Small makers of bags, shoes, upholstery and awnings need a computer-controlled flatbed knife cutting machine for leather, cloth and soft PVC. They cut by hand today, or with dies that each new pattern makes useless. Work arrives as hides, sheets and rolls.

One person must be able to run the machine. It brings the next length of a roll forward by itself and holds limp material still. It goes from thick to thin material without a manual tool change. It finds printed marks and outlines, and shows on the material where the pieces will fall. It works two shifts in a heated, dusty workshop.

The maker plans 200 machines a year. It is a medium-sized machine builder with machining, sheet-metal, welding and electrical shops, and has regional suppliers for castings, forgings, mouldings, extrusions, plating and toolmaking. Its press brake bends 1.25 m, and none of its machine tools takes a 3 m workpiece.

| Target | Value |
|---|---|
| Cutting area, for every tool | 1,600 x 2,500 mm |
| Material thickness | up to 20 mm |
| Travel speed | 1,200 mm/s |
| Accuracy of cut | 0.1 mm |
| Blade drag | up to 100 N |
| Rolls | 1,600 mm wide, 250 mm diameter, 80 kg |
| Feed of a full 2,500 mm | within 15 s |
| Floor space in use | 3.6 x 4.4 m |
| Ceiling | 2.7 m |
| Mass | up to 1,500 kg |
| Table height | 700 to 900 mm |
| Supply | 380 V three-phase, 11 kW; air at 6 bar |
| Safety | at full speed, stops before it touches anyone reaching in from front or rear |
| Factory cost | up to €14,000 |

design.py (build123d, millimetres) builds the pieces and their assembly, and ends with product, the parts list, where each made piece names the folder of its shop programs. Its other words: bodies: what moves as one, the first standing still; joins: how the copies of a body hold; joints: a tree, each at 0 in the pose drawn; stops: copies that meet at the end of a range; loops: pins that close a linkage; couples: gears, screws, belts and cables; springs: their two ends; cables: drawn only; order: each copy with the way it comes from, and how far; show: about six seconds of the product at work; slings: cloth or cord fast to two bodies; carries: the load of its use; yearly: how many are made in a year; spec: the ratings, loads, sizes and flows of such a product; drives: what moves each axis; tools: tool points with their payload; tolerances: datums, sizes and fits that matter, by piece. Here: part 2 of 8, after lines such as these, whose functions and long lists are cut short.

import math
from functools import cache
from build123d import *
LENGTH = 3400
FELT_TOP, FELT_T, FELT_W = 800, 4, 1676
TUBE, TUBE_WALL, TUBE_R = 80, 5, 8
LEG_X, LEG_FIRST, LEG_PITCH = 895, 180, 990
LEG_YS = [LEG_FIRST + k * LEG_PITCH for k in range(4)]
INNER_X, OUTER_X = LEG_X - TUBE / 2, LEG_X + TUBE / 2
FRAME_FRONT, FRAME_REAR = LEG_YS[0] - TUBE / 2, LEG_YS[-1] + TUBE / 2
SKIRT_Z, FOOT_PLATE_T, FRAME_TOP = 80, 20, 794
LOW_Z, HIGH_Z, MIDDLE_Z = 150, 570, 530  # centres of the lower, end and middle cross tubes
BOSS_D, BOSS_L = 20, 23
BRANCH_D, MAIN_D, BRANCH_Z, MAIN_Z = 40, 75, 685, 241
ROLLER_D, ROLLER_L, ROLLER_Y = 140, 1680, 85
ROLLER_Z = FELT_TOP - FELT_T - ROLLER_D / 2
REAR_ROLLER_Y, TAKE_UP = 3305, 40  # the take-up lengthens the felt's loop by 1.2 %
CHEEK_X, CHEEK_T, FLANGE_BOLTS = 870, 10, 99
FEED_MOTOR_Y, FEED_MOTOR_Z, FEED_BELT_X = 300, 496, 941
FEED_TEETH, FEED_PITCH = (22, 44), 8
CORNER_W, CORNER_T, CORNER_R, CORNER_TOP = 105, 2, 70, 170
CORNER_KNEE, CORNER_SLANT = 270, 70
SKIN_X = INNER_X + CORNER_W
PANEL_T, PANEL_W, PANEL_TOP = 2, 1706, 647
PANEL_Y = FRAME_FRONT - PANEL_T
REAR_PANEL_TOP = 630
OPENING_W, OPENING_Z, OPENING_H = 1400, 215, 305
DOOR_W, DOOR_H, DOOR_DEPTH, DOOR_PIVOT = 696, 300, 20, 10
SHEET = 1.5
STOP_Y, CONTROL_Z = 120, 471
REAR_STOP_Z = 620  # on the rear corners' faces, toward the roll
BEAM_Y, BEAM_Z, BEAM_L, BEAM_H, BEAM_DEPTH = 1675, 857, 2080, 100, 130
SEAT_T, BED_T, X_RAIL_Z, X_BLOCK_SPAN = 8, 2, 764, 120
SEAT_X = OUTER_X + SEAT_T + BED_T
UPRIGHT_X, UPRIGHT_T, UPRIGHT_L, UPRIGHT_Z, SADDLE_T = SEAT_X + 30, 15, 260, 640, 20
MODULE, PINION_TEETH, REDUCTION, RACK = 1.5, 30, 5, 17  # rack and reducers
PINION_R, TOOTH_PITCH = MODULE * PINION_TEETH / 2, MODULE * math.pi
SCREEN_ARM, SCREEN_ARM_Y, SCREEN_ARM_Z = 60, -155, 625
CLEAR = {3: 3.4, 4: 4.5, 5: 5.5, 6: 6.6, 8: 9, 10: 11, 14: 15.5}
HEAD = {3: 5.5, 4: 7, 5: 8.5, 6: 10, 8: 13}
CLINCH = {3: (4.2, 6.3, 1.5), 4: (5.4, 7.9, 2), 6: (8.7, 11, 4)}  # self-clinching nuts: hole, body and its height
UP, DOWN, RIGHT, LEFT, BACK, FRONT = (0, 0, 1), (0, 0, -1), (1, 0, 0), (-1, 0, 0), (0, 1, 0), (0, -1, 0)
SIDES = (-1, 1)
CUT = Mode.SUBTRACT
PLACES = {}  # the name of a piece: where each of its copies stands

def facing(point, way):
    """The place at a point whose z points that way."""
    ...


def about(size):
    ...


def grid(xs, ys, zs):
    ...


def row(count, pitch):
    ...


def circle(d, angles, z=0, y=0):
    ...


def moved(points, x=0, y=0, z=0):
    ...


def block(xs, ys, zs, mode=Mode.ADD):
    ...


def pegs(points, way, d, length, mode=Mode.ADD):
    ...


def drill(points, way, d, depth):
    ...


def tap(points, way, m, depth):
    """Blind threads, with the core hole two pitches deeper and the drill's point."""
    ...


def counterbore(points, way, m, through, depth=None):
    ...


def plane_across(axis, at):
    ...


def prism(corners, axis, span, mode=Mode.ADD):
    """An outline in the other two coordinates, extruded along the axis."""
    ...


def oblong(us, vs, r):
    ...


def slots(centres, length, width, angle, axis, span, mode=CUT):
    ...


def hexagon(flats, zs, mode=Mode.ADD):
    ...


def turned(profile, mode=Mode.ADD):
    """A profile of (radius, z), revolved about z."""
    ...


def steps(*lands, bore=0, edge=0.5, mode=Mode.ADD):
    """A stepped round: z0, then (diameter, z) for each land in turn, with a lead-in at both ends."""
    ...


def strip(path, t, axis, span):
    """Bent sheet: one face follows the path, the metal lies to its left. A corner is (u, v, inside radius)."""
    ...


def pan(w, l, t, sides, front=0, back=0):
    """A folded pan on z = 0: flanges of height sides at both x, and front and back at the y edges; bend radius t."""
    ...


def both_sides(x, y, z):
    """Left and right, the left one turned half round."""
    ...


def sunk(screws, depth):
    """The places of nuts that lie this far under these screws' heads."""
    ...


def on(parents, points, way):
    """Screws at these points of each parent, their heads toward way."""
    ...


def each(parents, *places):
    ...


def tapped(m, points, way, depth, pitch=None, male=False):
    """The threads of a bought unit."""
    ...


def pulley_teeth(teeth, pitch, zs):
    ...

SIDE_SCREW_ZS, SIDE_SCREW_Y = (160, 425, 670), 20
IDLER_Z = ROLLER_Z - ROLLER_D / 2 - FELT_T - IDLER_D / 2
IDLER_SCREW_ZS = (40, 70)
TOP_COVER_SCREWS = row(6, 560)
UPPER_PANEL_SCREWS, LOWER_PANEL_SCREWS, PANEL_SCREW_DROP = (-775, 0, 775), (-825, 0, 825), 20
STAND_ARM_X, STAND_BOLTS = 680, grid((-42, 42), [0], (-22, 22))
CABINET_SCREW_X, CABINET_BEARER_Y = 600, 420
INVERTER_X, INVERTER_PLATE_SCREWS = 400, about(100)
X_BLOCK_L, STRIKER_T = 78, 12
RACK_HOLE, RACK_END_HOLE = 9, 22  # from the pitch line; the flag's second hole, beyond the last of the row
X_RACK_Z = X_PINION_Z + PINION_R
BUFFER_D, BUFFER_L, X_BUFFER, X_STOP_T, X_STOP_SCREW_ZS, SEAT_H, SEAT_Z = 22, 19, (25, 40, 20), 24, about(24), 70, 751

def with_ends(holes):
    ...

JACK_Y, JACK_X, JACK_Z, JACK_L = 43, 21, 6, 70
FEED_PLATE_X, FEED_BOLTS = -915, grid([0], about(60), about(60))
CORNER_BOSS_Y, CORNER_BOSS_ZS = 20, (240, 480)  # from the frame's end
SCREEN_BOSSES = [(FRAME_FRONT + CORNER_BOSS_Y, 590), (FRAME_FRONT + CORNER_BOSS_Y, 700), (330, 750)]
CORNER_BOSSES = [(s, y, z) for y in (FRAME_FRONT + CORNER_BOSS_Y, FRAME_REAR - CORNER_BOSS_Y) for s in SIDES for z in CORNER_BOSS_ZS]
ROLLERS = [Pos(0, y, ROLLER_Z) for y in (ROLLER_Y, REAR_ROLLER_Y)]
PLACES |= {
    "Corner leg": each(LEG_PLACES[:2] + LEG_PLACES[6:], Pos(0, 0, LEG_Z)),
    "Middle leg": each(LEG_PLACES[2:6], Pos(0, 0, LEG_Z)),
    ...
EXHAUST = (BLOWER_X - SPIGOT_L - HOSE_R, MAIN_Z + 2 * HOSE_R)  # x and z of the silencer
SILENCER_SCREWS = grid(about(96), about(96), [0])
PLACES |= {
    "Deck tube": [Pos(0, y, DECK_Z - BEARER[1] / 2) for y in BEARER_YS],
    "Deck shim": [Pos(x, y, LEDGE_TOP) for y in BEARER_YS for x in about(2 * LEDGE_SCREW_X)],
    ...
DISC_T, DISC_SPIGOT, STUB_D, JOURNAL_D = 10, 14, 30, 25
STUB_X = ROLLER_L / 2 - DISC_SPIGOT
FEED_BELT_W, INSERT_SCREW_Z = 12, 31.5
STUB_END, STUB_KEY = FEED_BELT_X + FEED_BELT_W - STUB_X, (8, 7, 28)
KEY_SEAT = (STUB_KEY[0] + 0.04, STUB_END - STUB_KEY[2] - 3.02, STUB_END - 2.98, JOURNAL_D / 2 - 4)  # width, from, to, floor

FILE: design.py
@cache
def make_idler_bracket():
    """Slotted, to set the felt's sag"""
    with BuildPart() as p:
        prism(oblong(about(50), (-20, 88), 6), "x", (-6, 0))
        drill([(0, 0, 0)], LEFT, 12.3, 6)
        slots([(0, z) for z in IDLER_SCREW_ZS], 18, CLEAR[5], 90, "x", (-6, 0))
    return p.part


@cache
def make_gearmotor():
    """Worm gearbox with its motor hanging down, the encoder under the fan's cowl."""
    with BuildPart() as p:
        prism(oblong((-50, 95), about(120), 14), "x", (0, 92))
        pegs([(46, 50, -60)], DOWN, 120, 12)
        pegs([(46, 50, -72)], DOWN, 112, 165)
        pegs([(46, 50, -237)], DOWN, 122, 45)
        block((16, 76), (100, 135), (-170, -100))
        pegs([(46, 105, -255)], BACK, 14, 20)  # the encoder's socket
        drill([(0, 0, 0)], RIGHT, 20.1, 80)
        drill([(26, 0, 0)], RIGHT, 70, 40)
        drill(FEED_BOLTS, RIGHT, 8, 14)
    return p.part


@cache
def make_gearmotor_shaft():
    tip = -FEED_BELT_X - FEED_BELT_W - FEED_PLATE_X
    with BuildPart() as p:
        pegs([(tip, 0, 0)], RIGHT, 20, 79 - tip)
        pegs([(26.1, 0, 0)], RIGHT, 69, 39.8)
        block((tip + 2, tip + 27), about(6), (-12.5, 0))  # key
    return p.part


@cache
def make_feed_pulley(large):
    """8M; the origin is at the belt's inner edge. Each has one flange, on opposite sides, so that the closed belt slides on"""
    teeth, bore, hub, length, key = (FEED_TEETH[1], JOURNAL_D, 45, 18, (8, 3.3)) if large else (FEED_TEETH[0], 20, 40, 14, (6, 2.8))
    with BuildPart() as p:
        pulley_teeth(teeth, FEED_PITCH, (-0.3, FEED_BELT_W + 0.3))
        pegs([(0, 0, 0)], DOWN, hub, length)
        pegs([(0, 0, FEED_BELT_W + 0.3 if large else -1.3)], UP, 118 if large else 62, 1)
        drill([(0, 0, -length)], UP, bore + 0.03, 40)
        block(about(key[0] + 0.04), (0, bore / 2 + key[1]), (-length, FEED_BELT_W + 2), CUT)
        drill([(0, 0, -8)], RIGHT, 6, hub)
    return p.part


ROLLER_ENDS = [roller * facing((0, 0, 0), (s, 0, 0)) for roller in ROLLERS for s in SIDES]
FLANGE_UNITS = each(ROLLER_ENDS, Pos(0, 0, CHEEK_X + CHEEK_T))
FLANGE_HOLES = grid([0], about(FLANGE_BOLTS), [0])
IDLERS = [facing((0, y, IDLER_Z), RIGHT) for y in LEG_YS[1:3]]
GEARMOTOR = Pos(FEED_PLATE_X, FEED_MOTOR_Y, FEED_MOTOR_Z)
ROLLER_PULLEY, MOTOR_PULLEY = facing((-FEED_BELT_X, ROLLER_Y, ROLLER_Z), LEFT) * Rot(0, 0, 180), facing((-FEED_BELT_X, FEED_MOTOR_Y, FEED_MOTOR_Z), LEFT)
DRIVE_STUB = ROLLER_ENDS[0] * Pos(0, 0, STUB_X) * Rot(0, 0, 180)
JACK_TIP_Y = REAR_ROLLER_Y - 34
PLACES |= {
    "Felt": [Pos(0, (ROLLER_Y + REAR_ROLLER_Y) / 2, ROLLER_Z)],
    "Roller tube": on(ROLLERS, [(-ROLLER_L / 2, 0, 0)], RIGHT),
    "Roller disc": each(ROLLER_ENDS, Pos(0, 0, ROLLER_L / 2)),
    "Drive stub": [DRIVE_STUB],
    "Drive key": [DRIVE_STUB * Pos(0, KEY_SEAT[3], STUB_END - STUB_KEY[2] - 3)],
    "Roller stub": each(ROLLER_ENDS[1:], Pos(0, 0, STUB_X)),
    "Flange housing": FLANGE_UNITS,
    "Flange insert": FLANGE_UNITS,
    "Insert screw": on(FLANGE_UNITS, [(JOURNAL_D / 2 + 6 - 0.01, 0, INSERT_SCREW_Z)], RIGHT),
    "Flange bolt": on(FLANGE_UNITS, moved(FLANGE_HOLES, z=-CHEEK_T), DOWN),
    "Flange nut": on(FLANGE_UNITS, moved(FLANGE_HOLES, z=13), UP),
    "Jack screw": [facing((s * (CHEEK_X + CHEEK_T + JACK_X), JACK_TIP_Y - JACK_L, ROLLER_Z + JACK_Z), FRONT) for s in SIDES],
    "Jack nut": [facing((s * (CHEEK_X + CHEEK_T + JACK_X), REAR_ROLLER_Y - JACK_Y - 6, ROLLER_Z + JACK_Z), FRONT) for s in SIDES],
    "Idler shell": IDLERS,
    "Idler axle": IDLERS,
    "Idler bracket": [place for y in LEG_YS[1:3] for place in both_sides(INNER_X, y, IDLER_Z)],
    "Idler screw": on([place for y in LEG_YS[1:3] for place in both_sides(INNER_X, y, IDLER_Z)], grid([-6], [0], IDLER_SCREW_ZS), LEFT),
    "Gearmotor": [GEARMOTOR],
    "Gearmotor shaft": [GEARMOTOR],
    "Gearmotor screw": on([GEARMOTOR], moved(FEED_BOLTS, x=-10), LEFT),
    "Roller pulley": [ROLLER_PULLEY],
    "Gearmotor pulley": [MOTOR_PULLEY],
    "Feed pulley screw": on([ROLLER_PULLEY], [(JOURNAL_D / 2 + 9.99, 0, -8)], RIGHT) + on([MOTOR_PULLEY], [(20, 0, -8)], RIGHT),
    "Feed belt": [Pos(-FEED_BELT_X, ROLLER_Y, ROLLER_Z) * Rot(-math.degrees(math.atan2(ROLLER_Z - FEED_MOTOR_Z, FEED_MOTOR_Y - ROLLER_Y)), 0, 0) * Rot(0, -90, 0)],
}


# ---------------------------------------------------------------- panels and doors
CUTAWAY_W, CUTAWAY_H = 1000, 30
OPENING_MID = OPENING_Z + OPENING_H / 2
PIVOT_X = OPENING_W / 2 - 2.5 - DOOR_PIVOT
LUG_T, LUG_GAP, LUG_DROP = 8, 0.5, 2.5  # the mullion's lower lug stands further down, clear of a door that sags
LUG_ZS = about(DOOR_H + 2 * LUG_GAP + LUG_T)
LATCH_X, LATCH_Z, LATCH_SCREWS = 45, 25, (-5, -35)  # the last two from the door's middle
END_PANEL_SCREWS = grid(UPPER_PANEL_SCREWS, [0], [HIGH_Z - PANEL_SCREW_DROP - SKIRT_Z]) + grid(LOWER_PANEL_SCREWS, [0], [LOW_Z - PANEL_SCREW_DROP - SKIRT_Z])
MULLION_SCREWS = [(-13, 0, 0), (-13, 0, 90), (13, 0, 90)]  # the catch, then the switches
INLET, AIR_SET, ISOLATOR = (-480, 0, 150), (-500, 0, 380), (-720, 0, 300)
ISOLATOR_SCREWS = grid([0], [0], about(150))


@cache
def make_end_panel(front):
    """Flat, as its edges are longer than the brake"""
    w, notch, high = PANEL_W / 2, CUTAWAY_W / 2, (PANEL_TOP if front else REAR_PANEL_TOP) - SKIRT_Z
    with BuildPart() as p:
        prism([(-w, 0, 2), (-notch, 0), (CUTAWAY_H - notch, CUTAWAY_H, 15), (notch - CUTAWAY_H, CUTAWAY_H, 15), (notch, 0), (w, 0, 2), (w, high, 2), (-w, high, 2)], "y", (0, PANEL_T))
        drill(END_PANEL_SCREWS, BACK, 9.5, PANEL_T)
        if front:
            prism(oblong(about(OPENING_W), (OPENING_Z - SKIRT_Z, OPENING_Z - SKIRT_Z + OPENING_H), 1), "y", (0, PANEL_T), CUT)
        else:  # vents, inlets, exhaust, isolator and the roll stand's bolts
            slots([(x + 300, 270) for x in row(20, 30)], 220, 8, 90, "y", (0, PANEL_T))
            drill([q for s in SIDES for q in moved(STAND_BOLTS, s * STAND_ARM_X, 0, HIGH_Z - SKIRT_Z)], BACK, 9.5, PANEL_T)
            drill([INLET], BACK, 25.5, PANEL_T)
            drill(moved(ISOLATOR_SCREWS, *ISOLATOR), BACK, CLINCH[4][0], PANEL_T)
            drill([(-EXHAUST[0], 0, EXHAUST[1] - SKIRT_Z)], BACK, MAIN_D, PANEL_T)
            drill([(x - EXHAUST[0], 0, z + EXHAUST[1] - SKIRT_Z) for x, z, _ in SILENCER_SCREWS], BACK, CLEAR[5], PANEL_T)
            drill(moved(grid(about(60), [0], [0]), *AIR_SET), BACK, CLINCH[4][0], PANEL_T)
            drill(moved([(75, 0, 0)], *AIR_SET), BACK, 14, PANEL_T)
    return p.part


@cache
def make_door(latched):
    """A pan on its face; x runs toward the hinge."""
    with BuildPart() as p:
        pan(DOOR_W, DOOR_H, SHEET, DOOR_DEPTH, DOOR_DEPTH, DOOR_DEPTH)
        for s in SIDES:
            drill([(DOOR_W / 2 - DOOR_PIVOT, s * DOOR_H / 2, DOOR_PIVOT)], (0, -s, 0), 6.2, SHEET)
        if latched:
            x = LATCH_X - PIVOT_X + DOOR_W / 2 - DOOR_PIVOT
            drill([(x, -LATCH_Z, 0)], UP, 16.5, SHEET)
            drill([(x, -z, 0) for z in LATCH_SCREWS], UP, CLEAR[4], SHEET)
    return p.part


@cache
def make_hinge_lug():
    with BuildPart() as p:
        prism(oblong(about(30), (0, DOOR_DEPTH - PANEL_T), 1), "z", about(LUG_T))
        drill([(0, DOOR_PIVOT - PANEL_T, -LUG_T / 2)], UP, 5, LUG_T)
    return p.part


@cache
def make_pivot_screw():
    with BuildPart() as p:
        steps(-5.5, (5, 0), (6, 2.2), (10, 6))
        hexagon(3, (3.5, 6), CUT)
    return p.part


@cache
def make_mullion():
    """The doors' stop, which carries the left door's catch and a switch for each door"""
    with BuildPart() as p:
        prism(oblong(about(44), (LUG_ZS[0] - LUG_T / 2 - LUG_DROP, LUG_ZS[1] + LUG_T / 2), 2), "y", (0, 3))
        drill(MULLION_SCREWS, BACK, CLEAR[4], 3)
    return p.part


@cache
def make_door_fitting(gap):
    """The catch touches its door; a switch senses it across a gap."""
    with BuildPart() as p:
        block(about(14), (SHEET + gap - DOOR_DEPTH, 0), about(40))
        drill([(0, 0, 0)], FRONT, 4, 9)
    return p.part


LATCH_HOLES = [(0, 0, z - LATCH_Z) for z in LATCH_SCREWS]


@cache
def make_latch_body():
    with BuildPart() as p:
        prism(oblong(about(30), (-72, 18), 10), "y", (-6, 0))
        pegs([(0, 0, 0)], BACK, 16, DOOR_DEPTH + 2)
        drill([(0, -6, 0)], BACK, 10.1, 40)
        drill(LATCH_HOLES, FRONT, 4, 5.5)
    return p.part


@cache
def make_latch_handle():
    with BuildPart() as p:
        prism(oblong(about(18), (-66, 12), 6), "y", (-11, -6.1))
        pegs([(0, -7, 0)], BACK, 10, DOOR_DEPTH + 10.2)
        block(about(7), (DOOR_DEPTH, DOOR_DEPTH + 5.6), about(7))
        drill([(0, DOOR_DEPTH + 5.6, 0)], FRONT, 4, 9)
    return p.part


@cache
def make_latch_cam():
    with BuildPart() as p:
        prism(oblong((-37, 9), about(18), 6), "y", (0, 2.5))
        block(about(7.1), (0, 2.5), about(7.1), CUT)
    return p.part


SIDE_PANEL_ZS = (100, 712)
SIDE_PANEL_SCREWS = grid([0], about(LEG_PITCH - 2 * SIDE_SCREW_Y), SIDE_SCREW_ZS)
CORNER_CABLE_HOLE, CHAIN_CABLE_HOLE, CABLE_WAY, CHAIN_SLOT_L = (250, 260), (1040, 420), 36, 130


@cache
def make_side_panel(kind):
    mid = LEG_YS[0] + LEG_PITCH / 2
    with BuildPart() as p:
        prism(oblong(about(LEG_PITCH - 4), SIDE_PANEL_ZS, 3), "x", about(SHEET))
        drill(moved(SIDE_PANEL_SCREWS, x=-1), RIGHT, 6.2, 2)
        if kind == "vented":
            slots([(y, 280) for y in row(16, 30)], 120, 8, 90, "x", about(2))
        else:
            drill([(-1, CORNER_CABLE_HOLE[0] - mid, CORNER_CABLE_HOLE[1])], RIGHT, CABLE_WAY, 2)
        if kind == "left":
            prism(oblong([FEED_MOTOR_Y - mid + y for y in about(84)], [FEED_MOTOR_Z + z for z in about(96)], 10), "x", about(2), CUT)  # bares the gearmotor's four screws
            slots([(CHAIN_CABLE_HOLE[0] - mid, CHAIN_CABLE_HOLE[1])], CHAIN_SLOT_L, CABLE_WAY, 0, "x", about(2))
    return p.part


TOP_COVER_T, TOP_COVER_HOLE = 3, 5.5  # wide holes for M4, as the outer ones are 2800 apart
TOP_COVER_SECTION = [(-44, -14), (-41, -14), (-41, 0), (62, 0), (62, -5), (65, -5), (65, TOP_COVER_T), (-44, TOP_COVER_T)]


@cache
def make_top_cover():
    """An extrusion, as it is longer than the brake"""
    with BuildPart() as p:
        prism(TOP_COVER_SECTION, "y", about(LENGTH - 2 * CORNER_TOP - 2))
        drill(grid([0], TOP_COVER_SCREWS, [0]), UP, TOP_COVER_HOLE, TOP_COVER_T)
    return p.part


END_PANELS = [Pos(0, PANEL_Y, SKIRT_Z), Pos(0, FRAME_REAR + PANEL_T, SKIRT_Z) * Rot(0, 0, 180)]
DOOR_X = PIVOT_X + DOOR_PIVOT - DOOR_W / 2
LATCH = Pos(LATCH_X, PANEL_Y, OPENING_MID + LATCH_Z)
MULLION = Pos(0, PANEL_Y + DOOR_DEPTH, OPENING_MID)
SIDE_PANELS = [Pos(s * (OUTER_X + SHEET / 2), y + LEG_PITCH / 2, 0) for y in LEG_YS[:3] for s in SIDES]
SIDE_SCREWS = [(s, y + LEG_PITCH / 2 + dy, z) for y in LEG_YS[:3] for s in SIDES for _, dy, z in SIDE_PANEL_SCREWS]
TRAY_SCREWS = [q for q in SIDE_SCREWS if q[0] < 0 and q[1] > LEG_YS[1] - TUBE and q[2] == SIDE_SCREW_ZS[1]]
PLACES |= {
    "Front panel": END_PANELS[:1],
    "Rear panel": END_PANELS[1:],
    "Front panel screw": on(END_PANELS[:1], END_PANEL_SCREWS, FRONT),
    "Rear panel screw": on(END_PANELS[1:], END_PANEL_SCREWS, FRONT),
    "Left door": [Pos(-DOOR_X, PANEL_Y, OPENING_MID) * Rot(-90, 0, 180)],
    "Right door": [Pos(DOOR_X, PANEL_Y, OPENING_MID) * Rot(-90, 0, 0)],
    "Hinge lug": [Pos(x, FRAME_FRONT, OPENING_MID + z - LUG_DROP * (x == 0 and z < 0)) for x in (-PIVOT_X, PIVOT_X, 0) for z in LUG_ZS],
    "Pivot screw": [facing((s * PIVOT_X, PANEL_Y + DOOR_PIVOT, OPENING_MID + k * (DOOR_H / 2 + LUG_GAP)), (0, 0, -k)) for s in SIDES for k in SIDES],
    "Mullion": [MULLION],
    "Door magnet": [MULLION * Pos(MULLION_SCREWS[0])],
    "Door switch": [MULLION * Pos(screw) for screw in MULLION_SCREWS[1:]],
    "Mullion screw": on([MULLION], moved(MULLION_SCREWS, y=3), BACK),
    "Latch body": [LATCH],
    "Latch handle": [LATCH],
    "Latch cam": [LATCH * Pos(0, DOOR_DEPTH + 3.2, 0)],
    "Latch cam screw": on([LATCH], [(0, DOOR_DEPTH + 5.7, 0)], BACK),
    "Latch screw": on([LATCH], moved(LATCH_HOLES, y=SHEET), BACK),
    "Panel nut": sunk(on(END_PANELS, END_PANEL_SCREWS, FRONT), PANEL_T),
    "Left side panel": SIDE_PANELS[:1],
    "Right side panel": SIDE_PANELS[1:2],
    "Corner grommet": [facing((s * (OUTER_X + SHEET), *CORNER_CABLE_HOLE), (s, 0, 0)) for s in SIDES],
    "Chain slot trim": [facing((-OUTER_X - SHEET, *CHAIN_CABLE_HOLE), LEFT)],
    "Side panel": SIDE_PANELS[2:],
    "Side panel screw": [facing((s * (OUTER_X + SHEET), y, z), (s, 0, 0)) for s, y, z in SIDE_SCREWS if (s, y, z) not in TRAY_SCREWS],
    "Top cover": both_sides(LEG_X, LENGTH / 2, FRAME_TOP),
    "Top cover screw": [Pos(s * LEG_X, LENGTH / 2 + y, FRAME_TOP + TOP_COVER_T) for s in SIDES for y in TOP_COVER_SCREWS],
}


# ---------------------------------------------------------------- corner covers: origin at the foot of the face's middle, y toward the frame
CORNER_H, KNEE_H = FELT_TOP - SKIRT_Z, CORNER_KNEE - SKIRT_Z
CONTROL_PLATE, CONTROL_SCREWS = (92, 182), grid(about(82), [0], about(170))
BUTTON_ZS, SOCKET_Z, STOP_SCREWS = (55, 10), -68, grid(about(64), about(72), [0])
FRONT_GAP, REAR_GAP = FRAME_FRONT, LENGTH - FRAME_REAR


def corner_profile(depth):
    """The inside of the wrap, from its foot to its top, open toward the frame."""
    slant = math.atan2(CORNER_SLANT, KNEE_H)
    knee = KNEE_H + CORNER_T * math.tan(slant / 2)
    heel = CORNER_SLANT + CORNER_T * (1 - math.sin(slant)) / math.cos(slant)
    return [(depth, CORNER_T), (heel, CORNER_T, CORNER_T), (CORNER_T, knee, CORNER_T), (CORNER_T, CORNER_H - CORNER_T, CORNER_R - CORNER_T)]


@cache
def make_corner_wrap(kind):
    with BuildPart() as p:
        strip([*corner_profile(FRONT_GAP - 4), (CORNER_TOP, CORNER_H - CORNER_T)], CORNER_T, "x", about(CORNER_W))
        if kind == "rear":
            drill([(0, 0, REAR_STOP_Z - SKIRT_Z)], BACK, 34, CORNER_T)
            drill([(x, 0, REAR_STOP_Z - SKIRT_Z + z) for x, z, _ in STOP_SCREWS], BACK, CLINCH[3][0], CORNER_T)
        else:
            drill([(0, STOP_Y, CORNER_H)], DOWN, 34, CORNER_T)
            drill(moved(STOP_SCREWS, 0, STOP_Y, CORNER_H), DOWN, CLINCH[3][0], CORNER_T)
        if kind == "right":
            prism(oblong(about(56), (CONTROL_Z - SKIRT_Z - 88, CONTROL_Z - SKIRT_Z + 78), 6), "y", (0, CORNER_T), CUT)
            drill(moved(CONTROL_SCREWS, z=CONTROL_Z - SKIRT_Z), BACK, CLINCH[4][0], CORNER_T)
    return p.part


@cache
def make_inner_wall(gap):
    """Slotted, to slide over the roller's stub."""
    depth, axis = gap - 2.5, ROLLER_Z - SKIRT_Z
    end = ROLLER_Y - 28 if gap == FRONT_GAP else LENGTH - REAR_ROLLER_Y - TAKE_UP - 20
    top = [(depth, CORNER_H - CORNER_T)] if depth < CORNER_TOP else [(CORNER_TOP, CORNER_H - CORNER_T), (CORNER_TOP, CORNER_H - 24), (depth, CORNER_H - 24)]
    with BuildPart() as p:
        prism([*corner_profile(depth), *top, (depth, axis + 20), (end, axis + 20, 15), (end, axis - 20, 15), (depth, axis - 20)], "x", about(CORNER_T))
    return p.part


OUTER_WALL_DEPTH = {FRONT_GAP: 380, REAR_GAP: 256}
STOP_NOTCH_Y = 348  # from here on the wall passes under the X stop
SCREEN_CABLE_HOLE = (260, SCREEN_ARM_Z + SCREEN_ARM / 2)
GAP_STRIP_ZS = (SIDE_PANEL_ZS[0] + 5, SIDE_PANEL_ZS[1] - 6)


@cache
def make_outer_wall(gap, screen=False):
    depth = OUTER_WALL_DEPTH[gap]
    ledge = [(CORNER_TOP, CORNER_H - 12), (STOP_NOTCH_Y, CORNER_H - 12)] if gap == FRONT_GAP else []
    top = [(CORNER_TOP, CORNER_H - CORNER_T), *ledge, *[(y, GAP_STRIP_ZS[1] - SKIRT_Z) for y in (STOP_NOTCH_Y if ledge else CORNER_TOP, depth)]]
    with BuildPart() as p:
        prism([*corner_profile(depth), *top], "x", about(CORNER_T))
        spots = [(gap + CORNER_BOSS_Y, z) for z in CORNER_BOSS_ZS] + SCREEN_BOSSES * screen
        drill([(-CORNER_T / 2, y, z - SKIRT_Z) for y, z in spots], RIGHT, 9.5, CORNER_T)
        if screen:
            drill([(-CORNER_T / 2, SCREEN_CABLE_HOLE[0], SCREEN_CABLE_HOLE[1] - SKIRT_Z)], RIGHT, 26, CORNER_T)
    return p.part


@cache
def make_gap_strip():
    """Welded on a side panel, it closes the corner cover from behind"""
    with BuildPart() as p:
        block((0, BOSS_L - SHEET - 0.5), about(CORNER_T), GAP_STRIP_ZS)
    return p.part


@cache
def make_stop_plate():
    with BuildPart() as p:
        prism(oblong(about(76), about(84), 4), "z", (0, SHEET))
        drill([(0, 0, 0)], UP, 22.5, SHEET)
        drill(STOP_SCREWS, UP, CLEAR[3], SHEET)
    return p.part


@cache
def make_stop_button():
    """22 mm panel device."""
    with BuildPart() as p:
        turned([(0, -30), (10.5, -30), (10.5, -14), (11, -14), (11, 0), (15, 0), (15, 7), (10, 7), (10, 12), (20, 12), (20, 22, 4), (0, 24)])
    return p.part


@cache
def make_panel_button(selector):
    """22 mm panel device."""
    with BuildPart() as p:
        steps(-42, (21, -14), (22, 0), (29, 6), (23, 10), edge=1)
        if selector:
            prism(oblong(about(7), about(26), 2), "z", (10, 22))
    return p.part


@cache
def make_control_plate():
    with BuildPart() as p:
        prism(oblong(about(CONTROL_PLATE[0]), about(CONTROL_PLATE[1]), 3), "y", (-SHEET, 0))
        drill(CONTROL_SCREWS, FRONT, CLEAR[4], SHEET)
        drill(grid([0], [0], BUTTON_ZS), FRONT, 22.5, SHEET)
        prism(oblong(about(8), (SOCKET_Z - 8, SOCKET_Z + 8), 1), "y", (-SHEET, 0), CUT)
        drill(grid([0], [0], [SOCKET_Z + z for z in about(28)]), FRONT, CLEAR[3], SHEET)
    return p.part


@cache
def make_usb_socket():
    with BuildPart() as p:
        prism(oblong(about(11), about(37), 4), "y", (0, 8))
        block(about(11), (8, 32), about(19))
        block(about(5.2), (0, 10), about(12.6), CUT)  # USB type A
        drill(grid([0], [0], about(28)), BACK, 3, 8)
    return p.part


CORNER_X = INNER_X + CORNER_W / 2
FRONT_CORNERS = [Pos(s * CORNER_X, 0, SKIRT_Z) for s in SIDES]
REAR_CORNERS = [Pos(s * CORNER_X, LENGTH, SKIRT_Z) * Rot(0, 0, 180) for s in SIDES]
WALL_X = (CORNER_W - CORNER_T) / 2
CONTROLS = Pos(CORNER_X, 0, CONTROL_Z)
STOP_PLACES = each(FRONT_CORNERS, Pos(0, STOP_Y, CORNER_H)) + on(REAR_CORNERS, [(0, 0, REAR_STOP_Z - SKIRT_Z)], FRONT)
PLACES |= {
    "Left wrap": FRONT_CORNERS[:1],
    "Right wrap": FRONT_CORNERS[1:],
    "Rear wrap": REAR_CORNERS,
    "Front inner wall": [corner * Pos(-s * WALL_X, 0, 0) for s, corner in zip(SIDES, FRONT_CORNERS)],
    "Rear inner wall": [corner * Pos(s * WALL_X, 0, 0) for s, corner in zip(SIDES, REAR_CORNERS)],
    "Left outer wall": [FRONT_CORNERS[0] * Pos(-WALL_X, 0, 0)],
    "Right outer wall": [FRONT_CORNERS[1] * Pos(WALL_X, 0, 0)],
    "Rear outer wall": [corner * Pos(-s * WALL_X, 0, 0) for s, corner in zip(SIDES, REAR_CORNERS)],
    "Gap strip": [place for y in (OUTER_WALL_DEPTH[FRONT_GAP] - 1, LENGTH - OUTER_WALL_DEPTH[REAR_GAP] + 1) for place in both_sides(OUTER_X + SHEET, y, 0)],
    "Corner screw": [facing((s * SKIN_X, y, z), (s, 0, 0)) for s, y, z in CORNER_BOSSES],
    "Stop plate": STOP_PLACES,
    "Stop button": each(STOP_PLACES, Pos(0, 0, SHEET)),
    "Stop button nut": on(STOP_PLACES, [(0, 0, 0)], DOWN),
    "Stop plate screw": on(STOP_PLACES, moved(STOP_SCREWS, z=SHEET), UP),
    "Stop plate nut": on(STOP_PLACES, moved(STOP_SCREWS, z=-CORNER_T), DOWN),
    "Control plate nut": on([CONTROLS], moved(CONTROL_SCREWS, y=CORNER_T), BACK),
    "Control plate": [CONTROLS],
    "Control plate screw": on([CONTROLS], moved(CONTROL_SCREWS, y=-SHEET), FRONT),
    "Start button": on([CONTROLS], [(0, -SHEET, BUTTON_ZS[0])], FRONT),
    "Selector": on([CONTROLS], [(0, -SHEET, BUTTON_ZS[1])], FRONT),
    "Button nut": on([CONTROLS], grid([0], [0], BUTTON_ZS), BACK),
    "USB socket": [CONTROLS * Pos(0, 0, SOCKET_Z)],
    "USB screw": on([CONTROLS], grid([0], [-SHEET], [SOCKET_Z + z for z in about(28)]), FRONT),
}


# ---------------------------------------------------------------- electrical cabinet
CABINET_W, CABINET_DEPTH, CABINET_H, CABINET_SEAL_T, ROOF_LIP = 1440, 310, 339, 5, 20
CABINET = Pos(0, FRAME_FRONT + CABINET_SEAL_T, LOW_Z + TUBE / 2)
CABINET_SCREW_YS = (LEG_YS[0] + 10 - CABINET.position.Y, CABINET_BEARER_Y - CABINET.position.Y)
CHASSIS_T, CHASSIS_ZS = 4, (58, 325)
CHASSIS_Y = CABINET_DEPTH - SHEET - BOSS_L - CHASSIS_T
CHASSIS_SCREWS = grid(about(1340), [0], (80, 305))
CABLE_SLOT_Z, CABLE_SLOT_L, FAN, FAN_AT = 30, CABINET_W / 2 - 50, 120, (155, 170)
# Each unit on the chassis: width, height, depth, then x of each copy
UNITS = {
    "Computer": (100, 160, 120, [-610]),
    "Feed inverter": (70, 140, 130, [-508]),
    "Axis drive": (55, 160, 150, [-430, -360, -290]),
    "Head drive": (40, 150, 130, [-230, -178, -126, -74]),
    "Drive breaker": (54, 90, 72, [-12]),
    "Controller": (200, 130, 50, [130]),
    "Service breaker": (36, 90, 72, [252]),
    "Power supply": (60, 125, 115, [305, 372]),
    "Safety relay": (45, 100, 115, [429]),
    "Contactor": (45, 90, 90, [484]),
    "Mains filter": (60, 150, 50, [550]),
    "Main breaker": (54, 90, 72, [622]),
    "Earth terminal": (20, 90, 45, [668]),
}
UNIT_Z = 195
# The blower's inverter has a sealed case of its own, on a plate across the frame, with free air above and below
INVERTER, INVERTER_PLATE_T = (130, 220, 170, [0]), 4
CASES = UNITS | {"Blower inverter": INVERTER}


def unit_holes(name):
    return grid([0], [0], about(CASES[name][1] + 14))


@cache
def make_cabinet_shell():
    """Half of the cabinet's floor and back, with a lip for the roof. Two are welded end to end, as the whole is longer than the brake"""
    half = CABINET_W / 2
    with BuildPart() as p:
        strip([(0, 0), (CABINET_DEPTH, 0, SHEET), (CABINET_DEPTH, CABINET_H, SHEET), (CABINET_DEPTH - ROOF_LIP, CABINET_H)], SHEET, "x", about(half))
        slots([(0, CABLE_SLOT_Z)], CABLE_SLOT_L, CABLE_WAY, 0, "y", (CABINET_DEPTH - SHEET, CABINET_DEPTH))
        drill(grid(about(2 * CABINET_SCREW_X - half), CABINET_SCREW_YS, [0]), UP, 6.2, SHEET)
    return p.part


@cache
def make_cabinet_roof():
    with BuildPart() as p:
        block(about(CABINET_W), (0, CABINET_DEPTH - ROOF_LIP), (CABINET_H - SHEET, CABINET_H))
    return p.part


FAN_HOLES = grid([0], about(105), about(105))


@cache
def make_cabinet_end():
    with BuildPart() as p:
        prism([(0, SHEET), (CABINET_DEPTH - SHEET, SHEET, SHEET), (CABINET_DEPTH - SHEET, CABINET_H - SHEET, SHEET), (0, CABINET_H - SHEET)], "x", about(2))
        for y in row(9, 12):
            slots([(FAN_AT[0] + y, FAN_AT[1])], 2 * math.sqrt(57 ** 2 - y ** 2), 8, 90, "x", about(2))
        drill(moved(FAN_HOLES, -1, *FAN_AT), RIGHT, CLINCH[4][0], 2)
    return p.part


@cache
def make_fan():
    """The left one blows in and the right one out, each through a filter mat: 70 m3 an hour take the cabinet's 220 W at a rise of 10 K."""
    with BuildPart() as p:
        prism(oblong(about(FAN), about(FAN), 6), "x", (0, 25))
        drill([(0, 0, 0)], RIGHT, FAN - 5, 25)
        pegs([(0, 0, 0)], RIGHT, 42, 25)
        for angle in (20, 80, 140):
            with Locations(Pos(12, 0, 0) * Rot(angle, 0, 0)):
                Box(3, FAN - 3, 16)
        drill(FAN_HOLES, RIGHT, CLEAR[4], 25)
    return p.part


@cache
def make_fan_filter():
    """A mat in a magnetic frame, on the outside of the cabinet's end. The mat is drawn as a grid"""
    with BuildPart() as p:
        prism(oblong(about(FAN + 20), about(FAN + 20), 8), "x", (-10, 0))
        block((-6, 0), about(FAN + 2), about(FAN + 2), CUT)
        slots([(y, 0) for y in row(12, 10)], FAN - 4, 6, 90, "x", (-10, 0))
    return p.part


@cache
def make_cabinet_seal():
    """Sponge edge seal round the cabinet's mouth, as squeezed by the front panel."""
    with BuildPart() as p:
        prism(oblong(about(CABINET_W), (0, CABINET_H), 2), "y", (-CABINET_SEAL_T, 0))
        prism(oblong(about(CABINET_W - 5), (2.5, CABINET_H - 2.5), 1), "y", (-CABINET_SEAL_T, 0), CUT)
    return p.part


INVERTER_PLATE_HOLES = grid(INVERTER_PLATE_SCREWS, [0], about(MIDDLE_Z - LOW_Z))


@cache
def make_inverter_plate():
    with BuildPart() as p:
        prism(oblong(about(140), about(MIDDLE_Z - LOW_Z + 40), 6), "y", (0, INVERTER_PLATE_T))
        drill(INVERTER_PLATE_HOLES, BACK, CLEAR[5], INVERTER_PLATE_T)
        drill(unit_holes("Blower inverter"), BACK, 4, INVERTER_PLATE_T)
    return p.part


@cache
def make_chassis():
    with BuildPart() as p:
        prism(oblong(about(CABINET_W - 70), CHASSIS_ZS, 5), "y", (0, CHASSIS_T))
        drill(CHASSIS_SCREWS, BACK, CLEAR[8], CHASSIS_T)
        drill([q for name, unit in UNITS.items() for x in unit[3] for q in moved(unit_holes(name), x, 0, UNIT_Z)], BACK, 4, CHASSIS_T)
        drill([(EARTH_X, 0, EARTH_Z)], BACK, CLINCH[6][0], CHASSIS_T)
    return p.part


EARTH_X, EARTH_Z, EARTH_WASHER_T, EARTH_LUG_T = 640, 80, 0.7, 0.8

@cache
def make_earth_lug():
    """A ring terminal with its barrel turned up"""
    with BuildPart() as p:
        slots([(0, 6)], 24, 12, 90, "z", (0, EARTH_LUG_T), Mode.ADD)
        pegs([(0, 12, 0)], UP, 6.4, 10)
        drill([(0, 12, 2)], UP, 4.2, 8)
        drill([(0, 0, 0)], UP, 6.4, EARTH_LUG_T)
    return p.part


@cache
def make_unit(name):
    """A cabinet unit on its back: case with mounting tabs, display, terminal strips and vents."""
    w, h, depth, _ = CASES[name]
    with BuildPart() as p:
        prism(oblong(about(w), about(h), 2), "y", (-depth, 0))
        block(about(min(w, 40)), (-3, 0), about(h + 26))
        drill(unit_holes(name), FRONT, CLEAR[4], 3)
        block(about(0.7 * w), (-depth, 1 - depth), (0.28 * h, 0.42 * h), CUT)
        for z in (-0.42 * h, -0.1 * h):
            block(about(0.6 * w), (-depth - 8, -depth), (z, z + 0.22 * h))
        if depth > 100:
            slots([(0, -y) for y in range(20, depth - 15, 14)], w - 10, 5, 0, "z", (h / 2 - 3, h / 2))
    return p.part


@cache
def make_mains_gland():
    with BuildPart() as p:
        steps(-12, (25, 10), (30, 32), bore=17)
        hexagon(30, (0, 5))
        drill([(0, 0, 0)], UP, 17, 5)
    return p.part


@cache
def make_isolator():
    """The main switch in its own case, with a handle that takes a padlock"""
    with BuildPart() as p:
        prism(oblong(about(100), about(130), 8), "y", (-85, 0))
        block(about(30), (-3, 0), about(168))
        drill(ISOLATOR_SCREWS, FRONT, CLEAR[4], 3)
        pegs([(0, -85, 0)], FRONT, 64, 10)
        prism(oblong(about(14), about(60), 5), "y", (-115, -95))
        pegs(grid(about(48), [-45], [-65]), DOWN, 30, 24)
    return p.part


@cache
def make_air_set():
    """Filter, regulator and oiler on one bracket."""
    with BuildPart() as p:
        block(about(84), (-3, 0), (-20, 45))
        block(about(100), (-48, -3), about(30))
        pegs(grid(about(50), [-26], [-15]), DOWN, 36, 75)
        pegs([(-25, -26, 15)], UP, 28, 12)
        pegs([(-25, -48, 0)], FRONT, 38, 18)
        drill(grid(about(60), [0], [36]), FRONT, CLEAR[4], 3)
    return p.part


CHASSIS = CABINET * Pos(0, CHASSIS_Y, 0)
FANS = [CABINET * Pos(s * (CABINET_W / 2 - 2), *FAN_AT) * Rot(0, 0, 90 + 90 * s) for s in SIDES]
AIR_SET_PLACE = END_PANELS[1] * Pos(*AIR_SET) * Pos(0, 0, -36)
INVERTER_PLATE = Pos(INVERTER_X, LEG_YS[1] - TUBE / 2 - INVERTER_PLATE_T, (LOW_Z + MIDDLE_Z) / 2)
PLACES |= {name: [CHASSIS * Pos(x, 0, UNIT_Z) for x in unit[3]] for name, unit in UNITS.items()}
PLACES |= {
    "Cabinet shell": [CABINET * Pos(s * CABINET_W / 4, 0, 0) for s in SIDES],
    "Cabinet roof": [CABINET],
    "Cabinet end": [CABINET * Pos(s * (CABINET_W / 2 - 1), 0, 0) for s in SIDES],
    "Cabinet boss": on([CABINET], moved(CHASSIS_SCREWS, y=CABINET_DEPTH - SHEET), FRONT),
    "Cabinet screw": on([CABINET], grid(about(2 * CABINET_SCREW_X), CABINET_SCREW_YS, [SHEET]), UP),
    "Chassis": [CHASSIS],
    "Chassis screw": on([CHASSIS], CHASSIS_SCREWS, FRONT),
    "Earth nut": on([CHASSIS], [(EARTH_X, CHASSIS_T, EARTH_Z)], BACK),
    "Cabinet slot trim": on([CABINET], grid(about(CABINET_W / 2), [CABINET_DEPTH - SHEET], [CABLE_SLOT_Z]), FRONT),
    "Hose grommet": on(END_PANELS[1:], moved([AIR_SET], 75), FRONT),
    "Chassis unit screw": [place for name in UNITS for place in on(PLACES[name], moved(unit_holes(name), y=-3), FRONT)],
    "Inverter plate": [INVERTER_PLATE],
    "Inverter plate screw": on([INVERTER_PLATE], INVERTER_PLATE_HOLES, FRONT),
    "Blower inverter": [INVERTER_PLATE],
    "Inverter screw": on([INVERTER_PLATE], moved(unit_holes("Blower inverter"), y=-3), FRONT),
    "Cabinet seal": [CABINET],
    "Fan filter": each(FANS, Pos(-2, 0, 0)),
    "Cabinet fan": FANS,
    "Fan screw": on(FANS, moved(FAN_HOLES, x=25), RIGHT),
    "Fan nut": on(FANS, moved(FAN_HOLES, x=-2), LEFT),
    "Mains gland": on(END_PANELS[1:], [INLET], FRONT),
    "Mains gland nut": on(END_PANELS[1:], moved([INLET], y=PANEL_T), BACK),
    "Isolator": each(END_PANELS[1:], Pos(ISOLATOR)),
    "Isolator screw": on(END_PANELS[1:], moved(moved(ISOLATOR_SCREWS, *ISOLATOR), y=-3), FRONT),
    "Isolator nut": on(END_PANELS[1:], moved(moved(ISOLATOR_SCREWS, *ISOLATOR), y=PANEL_T), BACK),
    "Air set": [AIR_SET_PLACE],
    "Air set screw": on([AIR_SET_PLACE], grid(about(60), [-3], [36]), FRONT),
    "Air set nut": on([AIR_SET_PLACE], grid(about(60), [PANEL_T], [36]), BACK),
}


# ---------------------------------------------------------------- bought guides and drives
# Profile rails along y, standing on z = 0: width, height, screw, block's width, length and top, its holes across and along, their thread
GUIDES = {20: (20, 17.5, 5, 44, X_BLOCK_L, 30, 32, 36, 5), 15: (15, 15, 4, 34, 61, 28, 26, 26, 4), 12: (12, 8, 3, 27, 35, 13, 20, 15, 3)}
RAIL_SEAT = {20: 9, 15: 9.5, 12: 4.5}  # where the screw's head bears


def rail_section(size, play=0):
    w, h = GUIDES[size][0] / 2 + play, GUIDES[size][1]
    half = [(w, 0), (w, 0.4 * h), (w - 0.08 * size, 0.52 * h), (w - 0.08 * size, 0.64 * h), (w, 0.76 * h), (w, h + play)]
    return half + [(-x, z) for x, z in half[::-1]]


def block_holes(size):
    return grid(about(GUIDES[size][6]), about(GUIDES[size][7]), [GUIDES[size][5]])


@cache
def make_rail(size, length, count, pitch):
    _, h, m = GUIDES[size][:3]
    with BuildPart() as p:
        prism(rail_section(size), "y", about(length))
        counterbore(grid([0], row(count, pitch), [h]), DOWN, m, h, h - RAIL_SEAT[size])
    return p.part


@cache
def make_guide_block(size):
    w, length, top, _, _, m = GUIDES[size][3:]
    with BuildPart() as p:
        block(about(w), about(0.68 * length), (0.23 * size, top))
        block(about(w - 1), about(length), (0.23 * size, top - 1))
        prism(rail_section(size, 0.04), "y", about(length), CUT)
        drill(block_holes(size), DOWN, m, 1.5 * m)
    return p.part


TOOTH_FLANK, BACKLASH = math.tan(math.radians(20)), 0.12


@cache
def make_rack(teeth, count, pitch):
    """Along y, its teeth toward -x, the pitch line on x = 0 and a gap at y = 0."""
    tip, root, length = -MODULE, 1.25 * MODULE, teeth * TOOTH_PITCH
    edge = []
    for k in range(teeth):
        y, half = (k + 0.5) * TOOTH_PITCH - length / 2, (TOOTH_PITCH - BACKLASH) / 4
        edge += [(x, y + s * (half + x * TOOTH_FLANK)) for s, x in ((-1, root), (-1, tip), (1, tip), (1, root))]
    with BuildPart() as p:
        prism([(RACK + tip, -length / 2), (root, -length / 2), *edge, (root, length / 2), (RACK + tip, length / 2)], "z", (0, RACK))
        counterbore(grid([RACK_HOLE], with_ends(row(count, pitch)), [RACK]), DOWN, 5, RACK)
    return p.part


PINION_W, PINION_HUB = 16, 10


@cache
def make_pinion(bore):
    """Its teeth stand on z = 0, one of them toward +x; keyway and set screw are in the hub."""
    base = PINION_R * math.cos(math.radians(20))
    involute = lambda r: math.tan(math.acos(min(base / r, 1))) - math.acos(min(base / r, 1))
    radii = [PINION_R + MODULE * k for k in (-1.25, -0.85, -0.3, 0.3, 1)]
    flank = [(r, (TOOTH_PITCH - BACKLASH) / (4 * PINION_R) + involute(PINION_R) - involute(r)) for r in radii]
    tooth = [(r, -a) for r, a in flank] + flank[::-1]
    turns = [2 * math.pi * k / PINION_TEETH for k in range(PINION_TEETH)]
    with BuildPart() as p:
        prism([(r * math.cos(t + a), r * math.sin(t + a)) for t in turns for r, a in tooth], "z", (0, PINION_W))
        pegs([(0, 0, PINION_W)], UP, bore + 16, PINION_HUB)
        drill([(0, 0, 0)], UP, bore + 0.03, PINION_W + PINION_HUB)
        block(about(5.05), (0, bore / 2 + 2.3), (0, PINION_W + PINION_HUB), CUT)
        drill([(0, 0, PINION_W + PINION_HUB / 2)], RIGHT, 5, bore + 8)
    return p.part


# Servo motors by flange: pilot, bolt circle, screw, shaft, its length, flange's thickness
SERVOS = {80: (70, 90, 6, 19, 35, 8), 60: (50, 70, 5, 14, 30, 7), 40: (30, 46, 4, 8, 25, 5)}
X_SERVO_L, Y_SERVO_L, Z_SERVO_L, C_SERVO_L = 125, 105, 105, 80


def servo_holes(size, z=0):
    return circle(SERVOS[size][1], (45, 225) if size == 40 else (45, 135, 225, 315), z)


@cache
def make_servo(size, length):
    """The flange lies on z = 0, the shaft points down and the plug toward +x."""
    pilot, bolts, m, shaft, _, flange = SERVOS[size]
    with BuildPart() as p:
        prism(oblong(about(size), about(size), size / 12), "z", (0, 0.75 * length))
        prism(oblong(about(size - 2), about(size - 2), size / 6), "z", (0.75 * length, length))
        pegs([(0, 0, 0)], DOWN, pilot - 0.04, 2.5)
        drill(circle(bolts, (45, 135, 225, 315), flange), UP, HEAD[m] + 3.5, length)
        drill(servo_holes(size), UP, CLEAR[m], flange)
        block((size / 2 - 2, size / 2 + 9), about(size / 3), (0.55 * length, 0.9 * length))
        drill([(0, 0, -2.5)], UP, shaft + 0.06, 0.9 * length)
        drill([(0, 0, 0.15 * length)], UP, 0.45 * size + 0.6, 0.45 * length)
    return p.part


@cache
def make_servo_rotor(size, length):
    shaft, reach = SERVOS[size][3:5]
    with BuildPart() as p:
        steps(-reach, (shaft, 0.15 * length + 0.05), (0.45 * size, 0.6 * length - 0.05), (shaft, 0.85 * length))
    return p.part


# Planetary reducers by size: pilot, bolt circle, screw, shaft, its length, where the motor's flange lies
REDUCERS = {80: (60, 70, 6, 20, 44, 75), 60: (40, 52, 5, 14, 41, 82)}
INPUT = {80: Plane((0, REDUCERS[80][5], REDUCERS[80][5]), x_dir=RIGHT, z_dir=BACK).location, 60: Pos(0, 0, REDUCERS[60][5])}
INPUT_L, INPUT_SCREW = {80: 64, 60: 37}, 14


def reducer_holes(size, z=0):
    return circle(REDUCERS[size][1], (45, 135, 225, 315), z)


@cache
def make_reducer(size):
    """The output face lies on z = 0. Size 80 has a right-angle input, size 60 is in line."""
    pilot, _, m, shaft, _, top = REDUCERS[size]
    with BuildPart() as p:
        pegs([(0, 0, -3)], UP, pilot - 0.04, 3)
        pegs([(0, 0, 0)], UP, size, 45)
        if size == 80:
            prism(oblong(about(size), (-size / 2, top), 6), "z", (top - size / 2, top + size / 2))
        else:
            prism(oblong(about(size), about(size), 5), "z", (45, top))
        drill(reducer_holes(size), UP, m, 2 * m)
        drill([(0, 0, -3)], UP, shaft + 0.06, top + 3 if size == 80 else 48)
        drill([(0, 0, 18)], UP, 0.6 * size, 16)
        with Locations(INPUT[size]):
            drill([(0, 0, 0)], DOWN, SERVOS[size][0], 3)
            drill([(0, 0, 0)], DOWN, size / 2.5 + 0.06, INPUT_L[size] + 0.05)
            drill(servo_holes(size), DOWN, SERVOS[size][2], 14)
            drill([(0, 0, -INPUT_SCREW)], FRONT, 7, size)
    return p.part


@cache
def make_reducer_output(size):
    _, _, _, shaft, reach, top = REDUCERS[size]
    with BuildPart() as p:
        steps(-reach, (shaft, 18.05), (0.6 * size - 1, 33.95), (shaft, top - 0.5 if size == 80 else 44.9))
        block(about(5), (0, shaft / 2 + 2), (2 - reach, 24 - reach))  # key
    return p.part


@cache
def make_reducer_input(size):
    """Its slit clamp collar for the motor's shaft is drawn as a sleeve with one screw"""
    with BuildPart() as p:
        steps(-INPUT_L[size], (size / 2.5, -3.1))
        drill([(0, 0, 0)], DOWN, SERVOS[size][3], SERVOS[size][4] + 1)
        drill([(0, 0, -INPUT_SCREW)], FRONT, 4, size)
    return p.part


def reducer_threads(size):
    way = Vector(FRONT if size == 80 else DOWN)
    return tapped(REDUCERS[size][2], reducer_holes(size), UP, 2 * REDUCERS[size][2]) + tapped(SERVOS[size][2], [tuple((INPUT[size] * Pos(q)).position) for q in servo_holes(size)], way, 14)


@cache
def make_buffer():
    """It takes the carriage from full speed in a stroke of 9 mm."""
    with BuildPart() as p:
        turned([(0, -8), (3, -8), (3, 0), (BUFFER_D / 2, 0), (BUFFER_D / 2, 6), (6, BUFFER_L), (0, BUFFER_L)])
    return p.part


SWITCH_T = 8


@cache
def make_switch():
    """Inductive proximity switch, lying along x."""
    with BuildPart() as p:
        prism(oblong(about(24), about(SWITCH_T), 1), "z", (0, SWITCH_T))
        counterbore([(0, 0, SWITCH_T)], DOWN, 3, SWITCH_T, 3.5)
    return p.part


FLAG_W, FLAG_HOLES = 13, (0, RACK_END_HOLE)


@cache
def make_flag(t, reach):
    """A switch's target, for the home and the limit at one end of an axis. It lies on the rack, under its last two screws, and passes 1 mm from the switch."""
    with BuildPart() as p:
        prism(oblong(about(FLAG_W), (-reach, RACK_END_HOLE + 10), 2), "z", (0, t))
        with Locations(*grid([0], FLAG_HOLES, [t])):
            CounterSinkHole(CLEAR[5] / 2, 5.6, t, 90)
    return p.part


def flags(racks, holes):
    return each(racks, *[Pos(RACK_HOLE, y, RACK) * Rot(0, 0, turn) for y, turn in ((holes[0], 180), (holes[-1], 0))])


CHAIN_TAB, CHAIN_WALL = 24, 4


def chain_screws(width):
    return about(width - 16)


@cache
def make_chain(width, height, radius, lower, upper):
    """Cable chain: the bend's centre is the origin, its two runs go along +x. Its hinged links are drawn as one piece"""
    inner, outer, link = radius - height / 2, radius + height / 2, 1.2 * height
    with BuildPart() as p:
        for wall, span, mode in ((0, about(width), Mode.ADD), (CHAIN_WALL, about(width - 18), CUT)):
            a, b = outer - wall, inner + wall
            with BuildSketch(plane_across("y", span[0])):
                with BuildLine():
                    Polyline((0, b), (upper, b), (upper, a), (0, a))
                    ThreePointArc((0, a), (-a, 0), (0, -a))
                    Polyline((0, -a), (lower, -a), (lower, -b), (0, -b))
                    ThreePointArc((0, -b), (-b, 0), (0, b))
                make_face()
            extrude(amount=span[1] - span[0], dir=BACK, mode=mode)
        links = [Pos((k + 0.5) * link, 0, s * radius) for s, run in ((-1, lower), (1, upper)) for k in range(int(run / link - 0.3))]
        count = round(math.pi * radius / link)
        links += [Rot(0, -180 * (k + 0.5) / count, 0) * Pos(0, 0, radius) for k in range(count)]
        with Locations(*links):
            Box(0.5 * link, width - 18, height + 2, mode=CUT)
            with Locations((0, -width / 2, 0), (0, width / 2, 0)):
                Box(2, 4, height + 2, mode=CUT)
        for s, run in ((-1, lower), (1, upper)):
            block((run, run + CHAIN_TAB), about(width), (s * outer, s * (outer - CHAIN_WALL)))
            drill(grid([run + CHAIN_TAB / 2], chain_screws(width), [s * outer]), (0, 0, -s), CLEAR[5], CHAIN_WALL)
    return p.part


# ---------------------------------------------------------------- X axis: rails and racks on the frame, uprights with their drives
UPRIGHT_H = BEAM_Z - SADDLE_T - UPRIGHT_Z
X_BLOCK_HOLES = [(0, c + dy, X_RAIL_Z - UPRIGHT_Z + dz) for c in about(X_BLOCK_SPAN) for dz, dy, _ in block_holes(20)]
SADDLE_SCREW_YS, SADDLE_DOWEL_YS, HOOD_SCREW_ZS, CHAIN_BRACKET_YS = (-80, -20, 113), (-105, 55), (30, 170), (20, 55)
X_SWITCH, UPRIGHT_EARTH = (-14, X_RACK_Z + RACK_HOLE - UPRIGHT_Z), (75, 170)
X_FLAG, Y_FLAG = (4, 60), (5, 70)  # thickness, and reach from the rack's last screw but one: each begins 2 past the controller's limit
BUFFER_X, STRIKER_SCREW_ZS, DOWEL_OUT = 15, about(34), 8
GUARD_SCREWS = grid([0], about(40), [-48])  # from the pinion's axis


@cache
def make_x_stop():
    """Its back lies on the seat bar."""
    with BuildPart() as p:
        block((0, 28), about(X_STOP_T), about(44))
        counterbore(grid([28], [0], X_STOP_SCREW_ZS), LEFT, 8, 28, 10.5)
        drill([(BUFFER_X, -X_STOP_T / 2, 0)], BACK, 6, X_STOP_T)
    return p.part


@cache
def make_x_buffer():
    """Two of them take the gantry's 70 J in 14 mm."""
    with BuildPart() as p:
        prism(oblong(about(X_BUFFER[1]), about(X_BUFFER[0]), 3), "z", (0, X_BUFFER[2]))
        pegs([(0, 0, 0)], DOWN, 6, 12)
    return p.part


@cache
def make_striker():
    """It straddles the rail beside a guide block, and meets the buffer in the block's place. Its back lies on the upright."""
    reach, rail = UPRIGHT_X - SEAT_X - 4.5, UPRIGHT_X - SEAT_X - GUIDES[20][1] - 1
    with BuildPart() as p:
        prism([(0, -24), (0, 24), (-reach, 24), (-reach, 11), (-rail, 11, 3), (-rail, -11, 3), (-reach, -11), (-reach, -24)], "y", about(STRIKER_T))
        tap(grid([0], [0], STRIKER_SCREW_ZS), LEFT, 6, 17)
    return p.part


@cache
def make_pinion_guard():
    """Shuts the pinion in up to 2.5 from the rack, and comes off downward. The origin is on the pinion's axis, at the upright's face."""
    deep, top = UPRIGHT_X - OUTER_X - 6, PINION_R - MODULE - 2.5
    with BuildPart() as p:
        prism([(-34, 43), (-34, -36, 10), (34, -36, 10), (34, 43)], "x", (-deep, 0))
        prism([(-31, 43), (-31, -33, 7), (31, -33, 7), (31, 43)], "x", (2 - deep, 0), CUT)
        block((-deep, -SWITCH_T), about(70), (top, 43), CUT)
        prism(oblong(about(52), (-54, -34), 4), "x", (-12, 0))
        drill(GUARD_SCREWS, LEFT, 3.2, 12)
    return p.part


CLOSE_M6 = 6.4
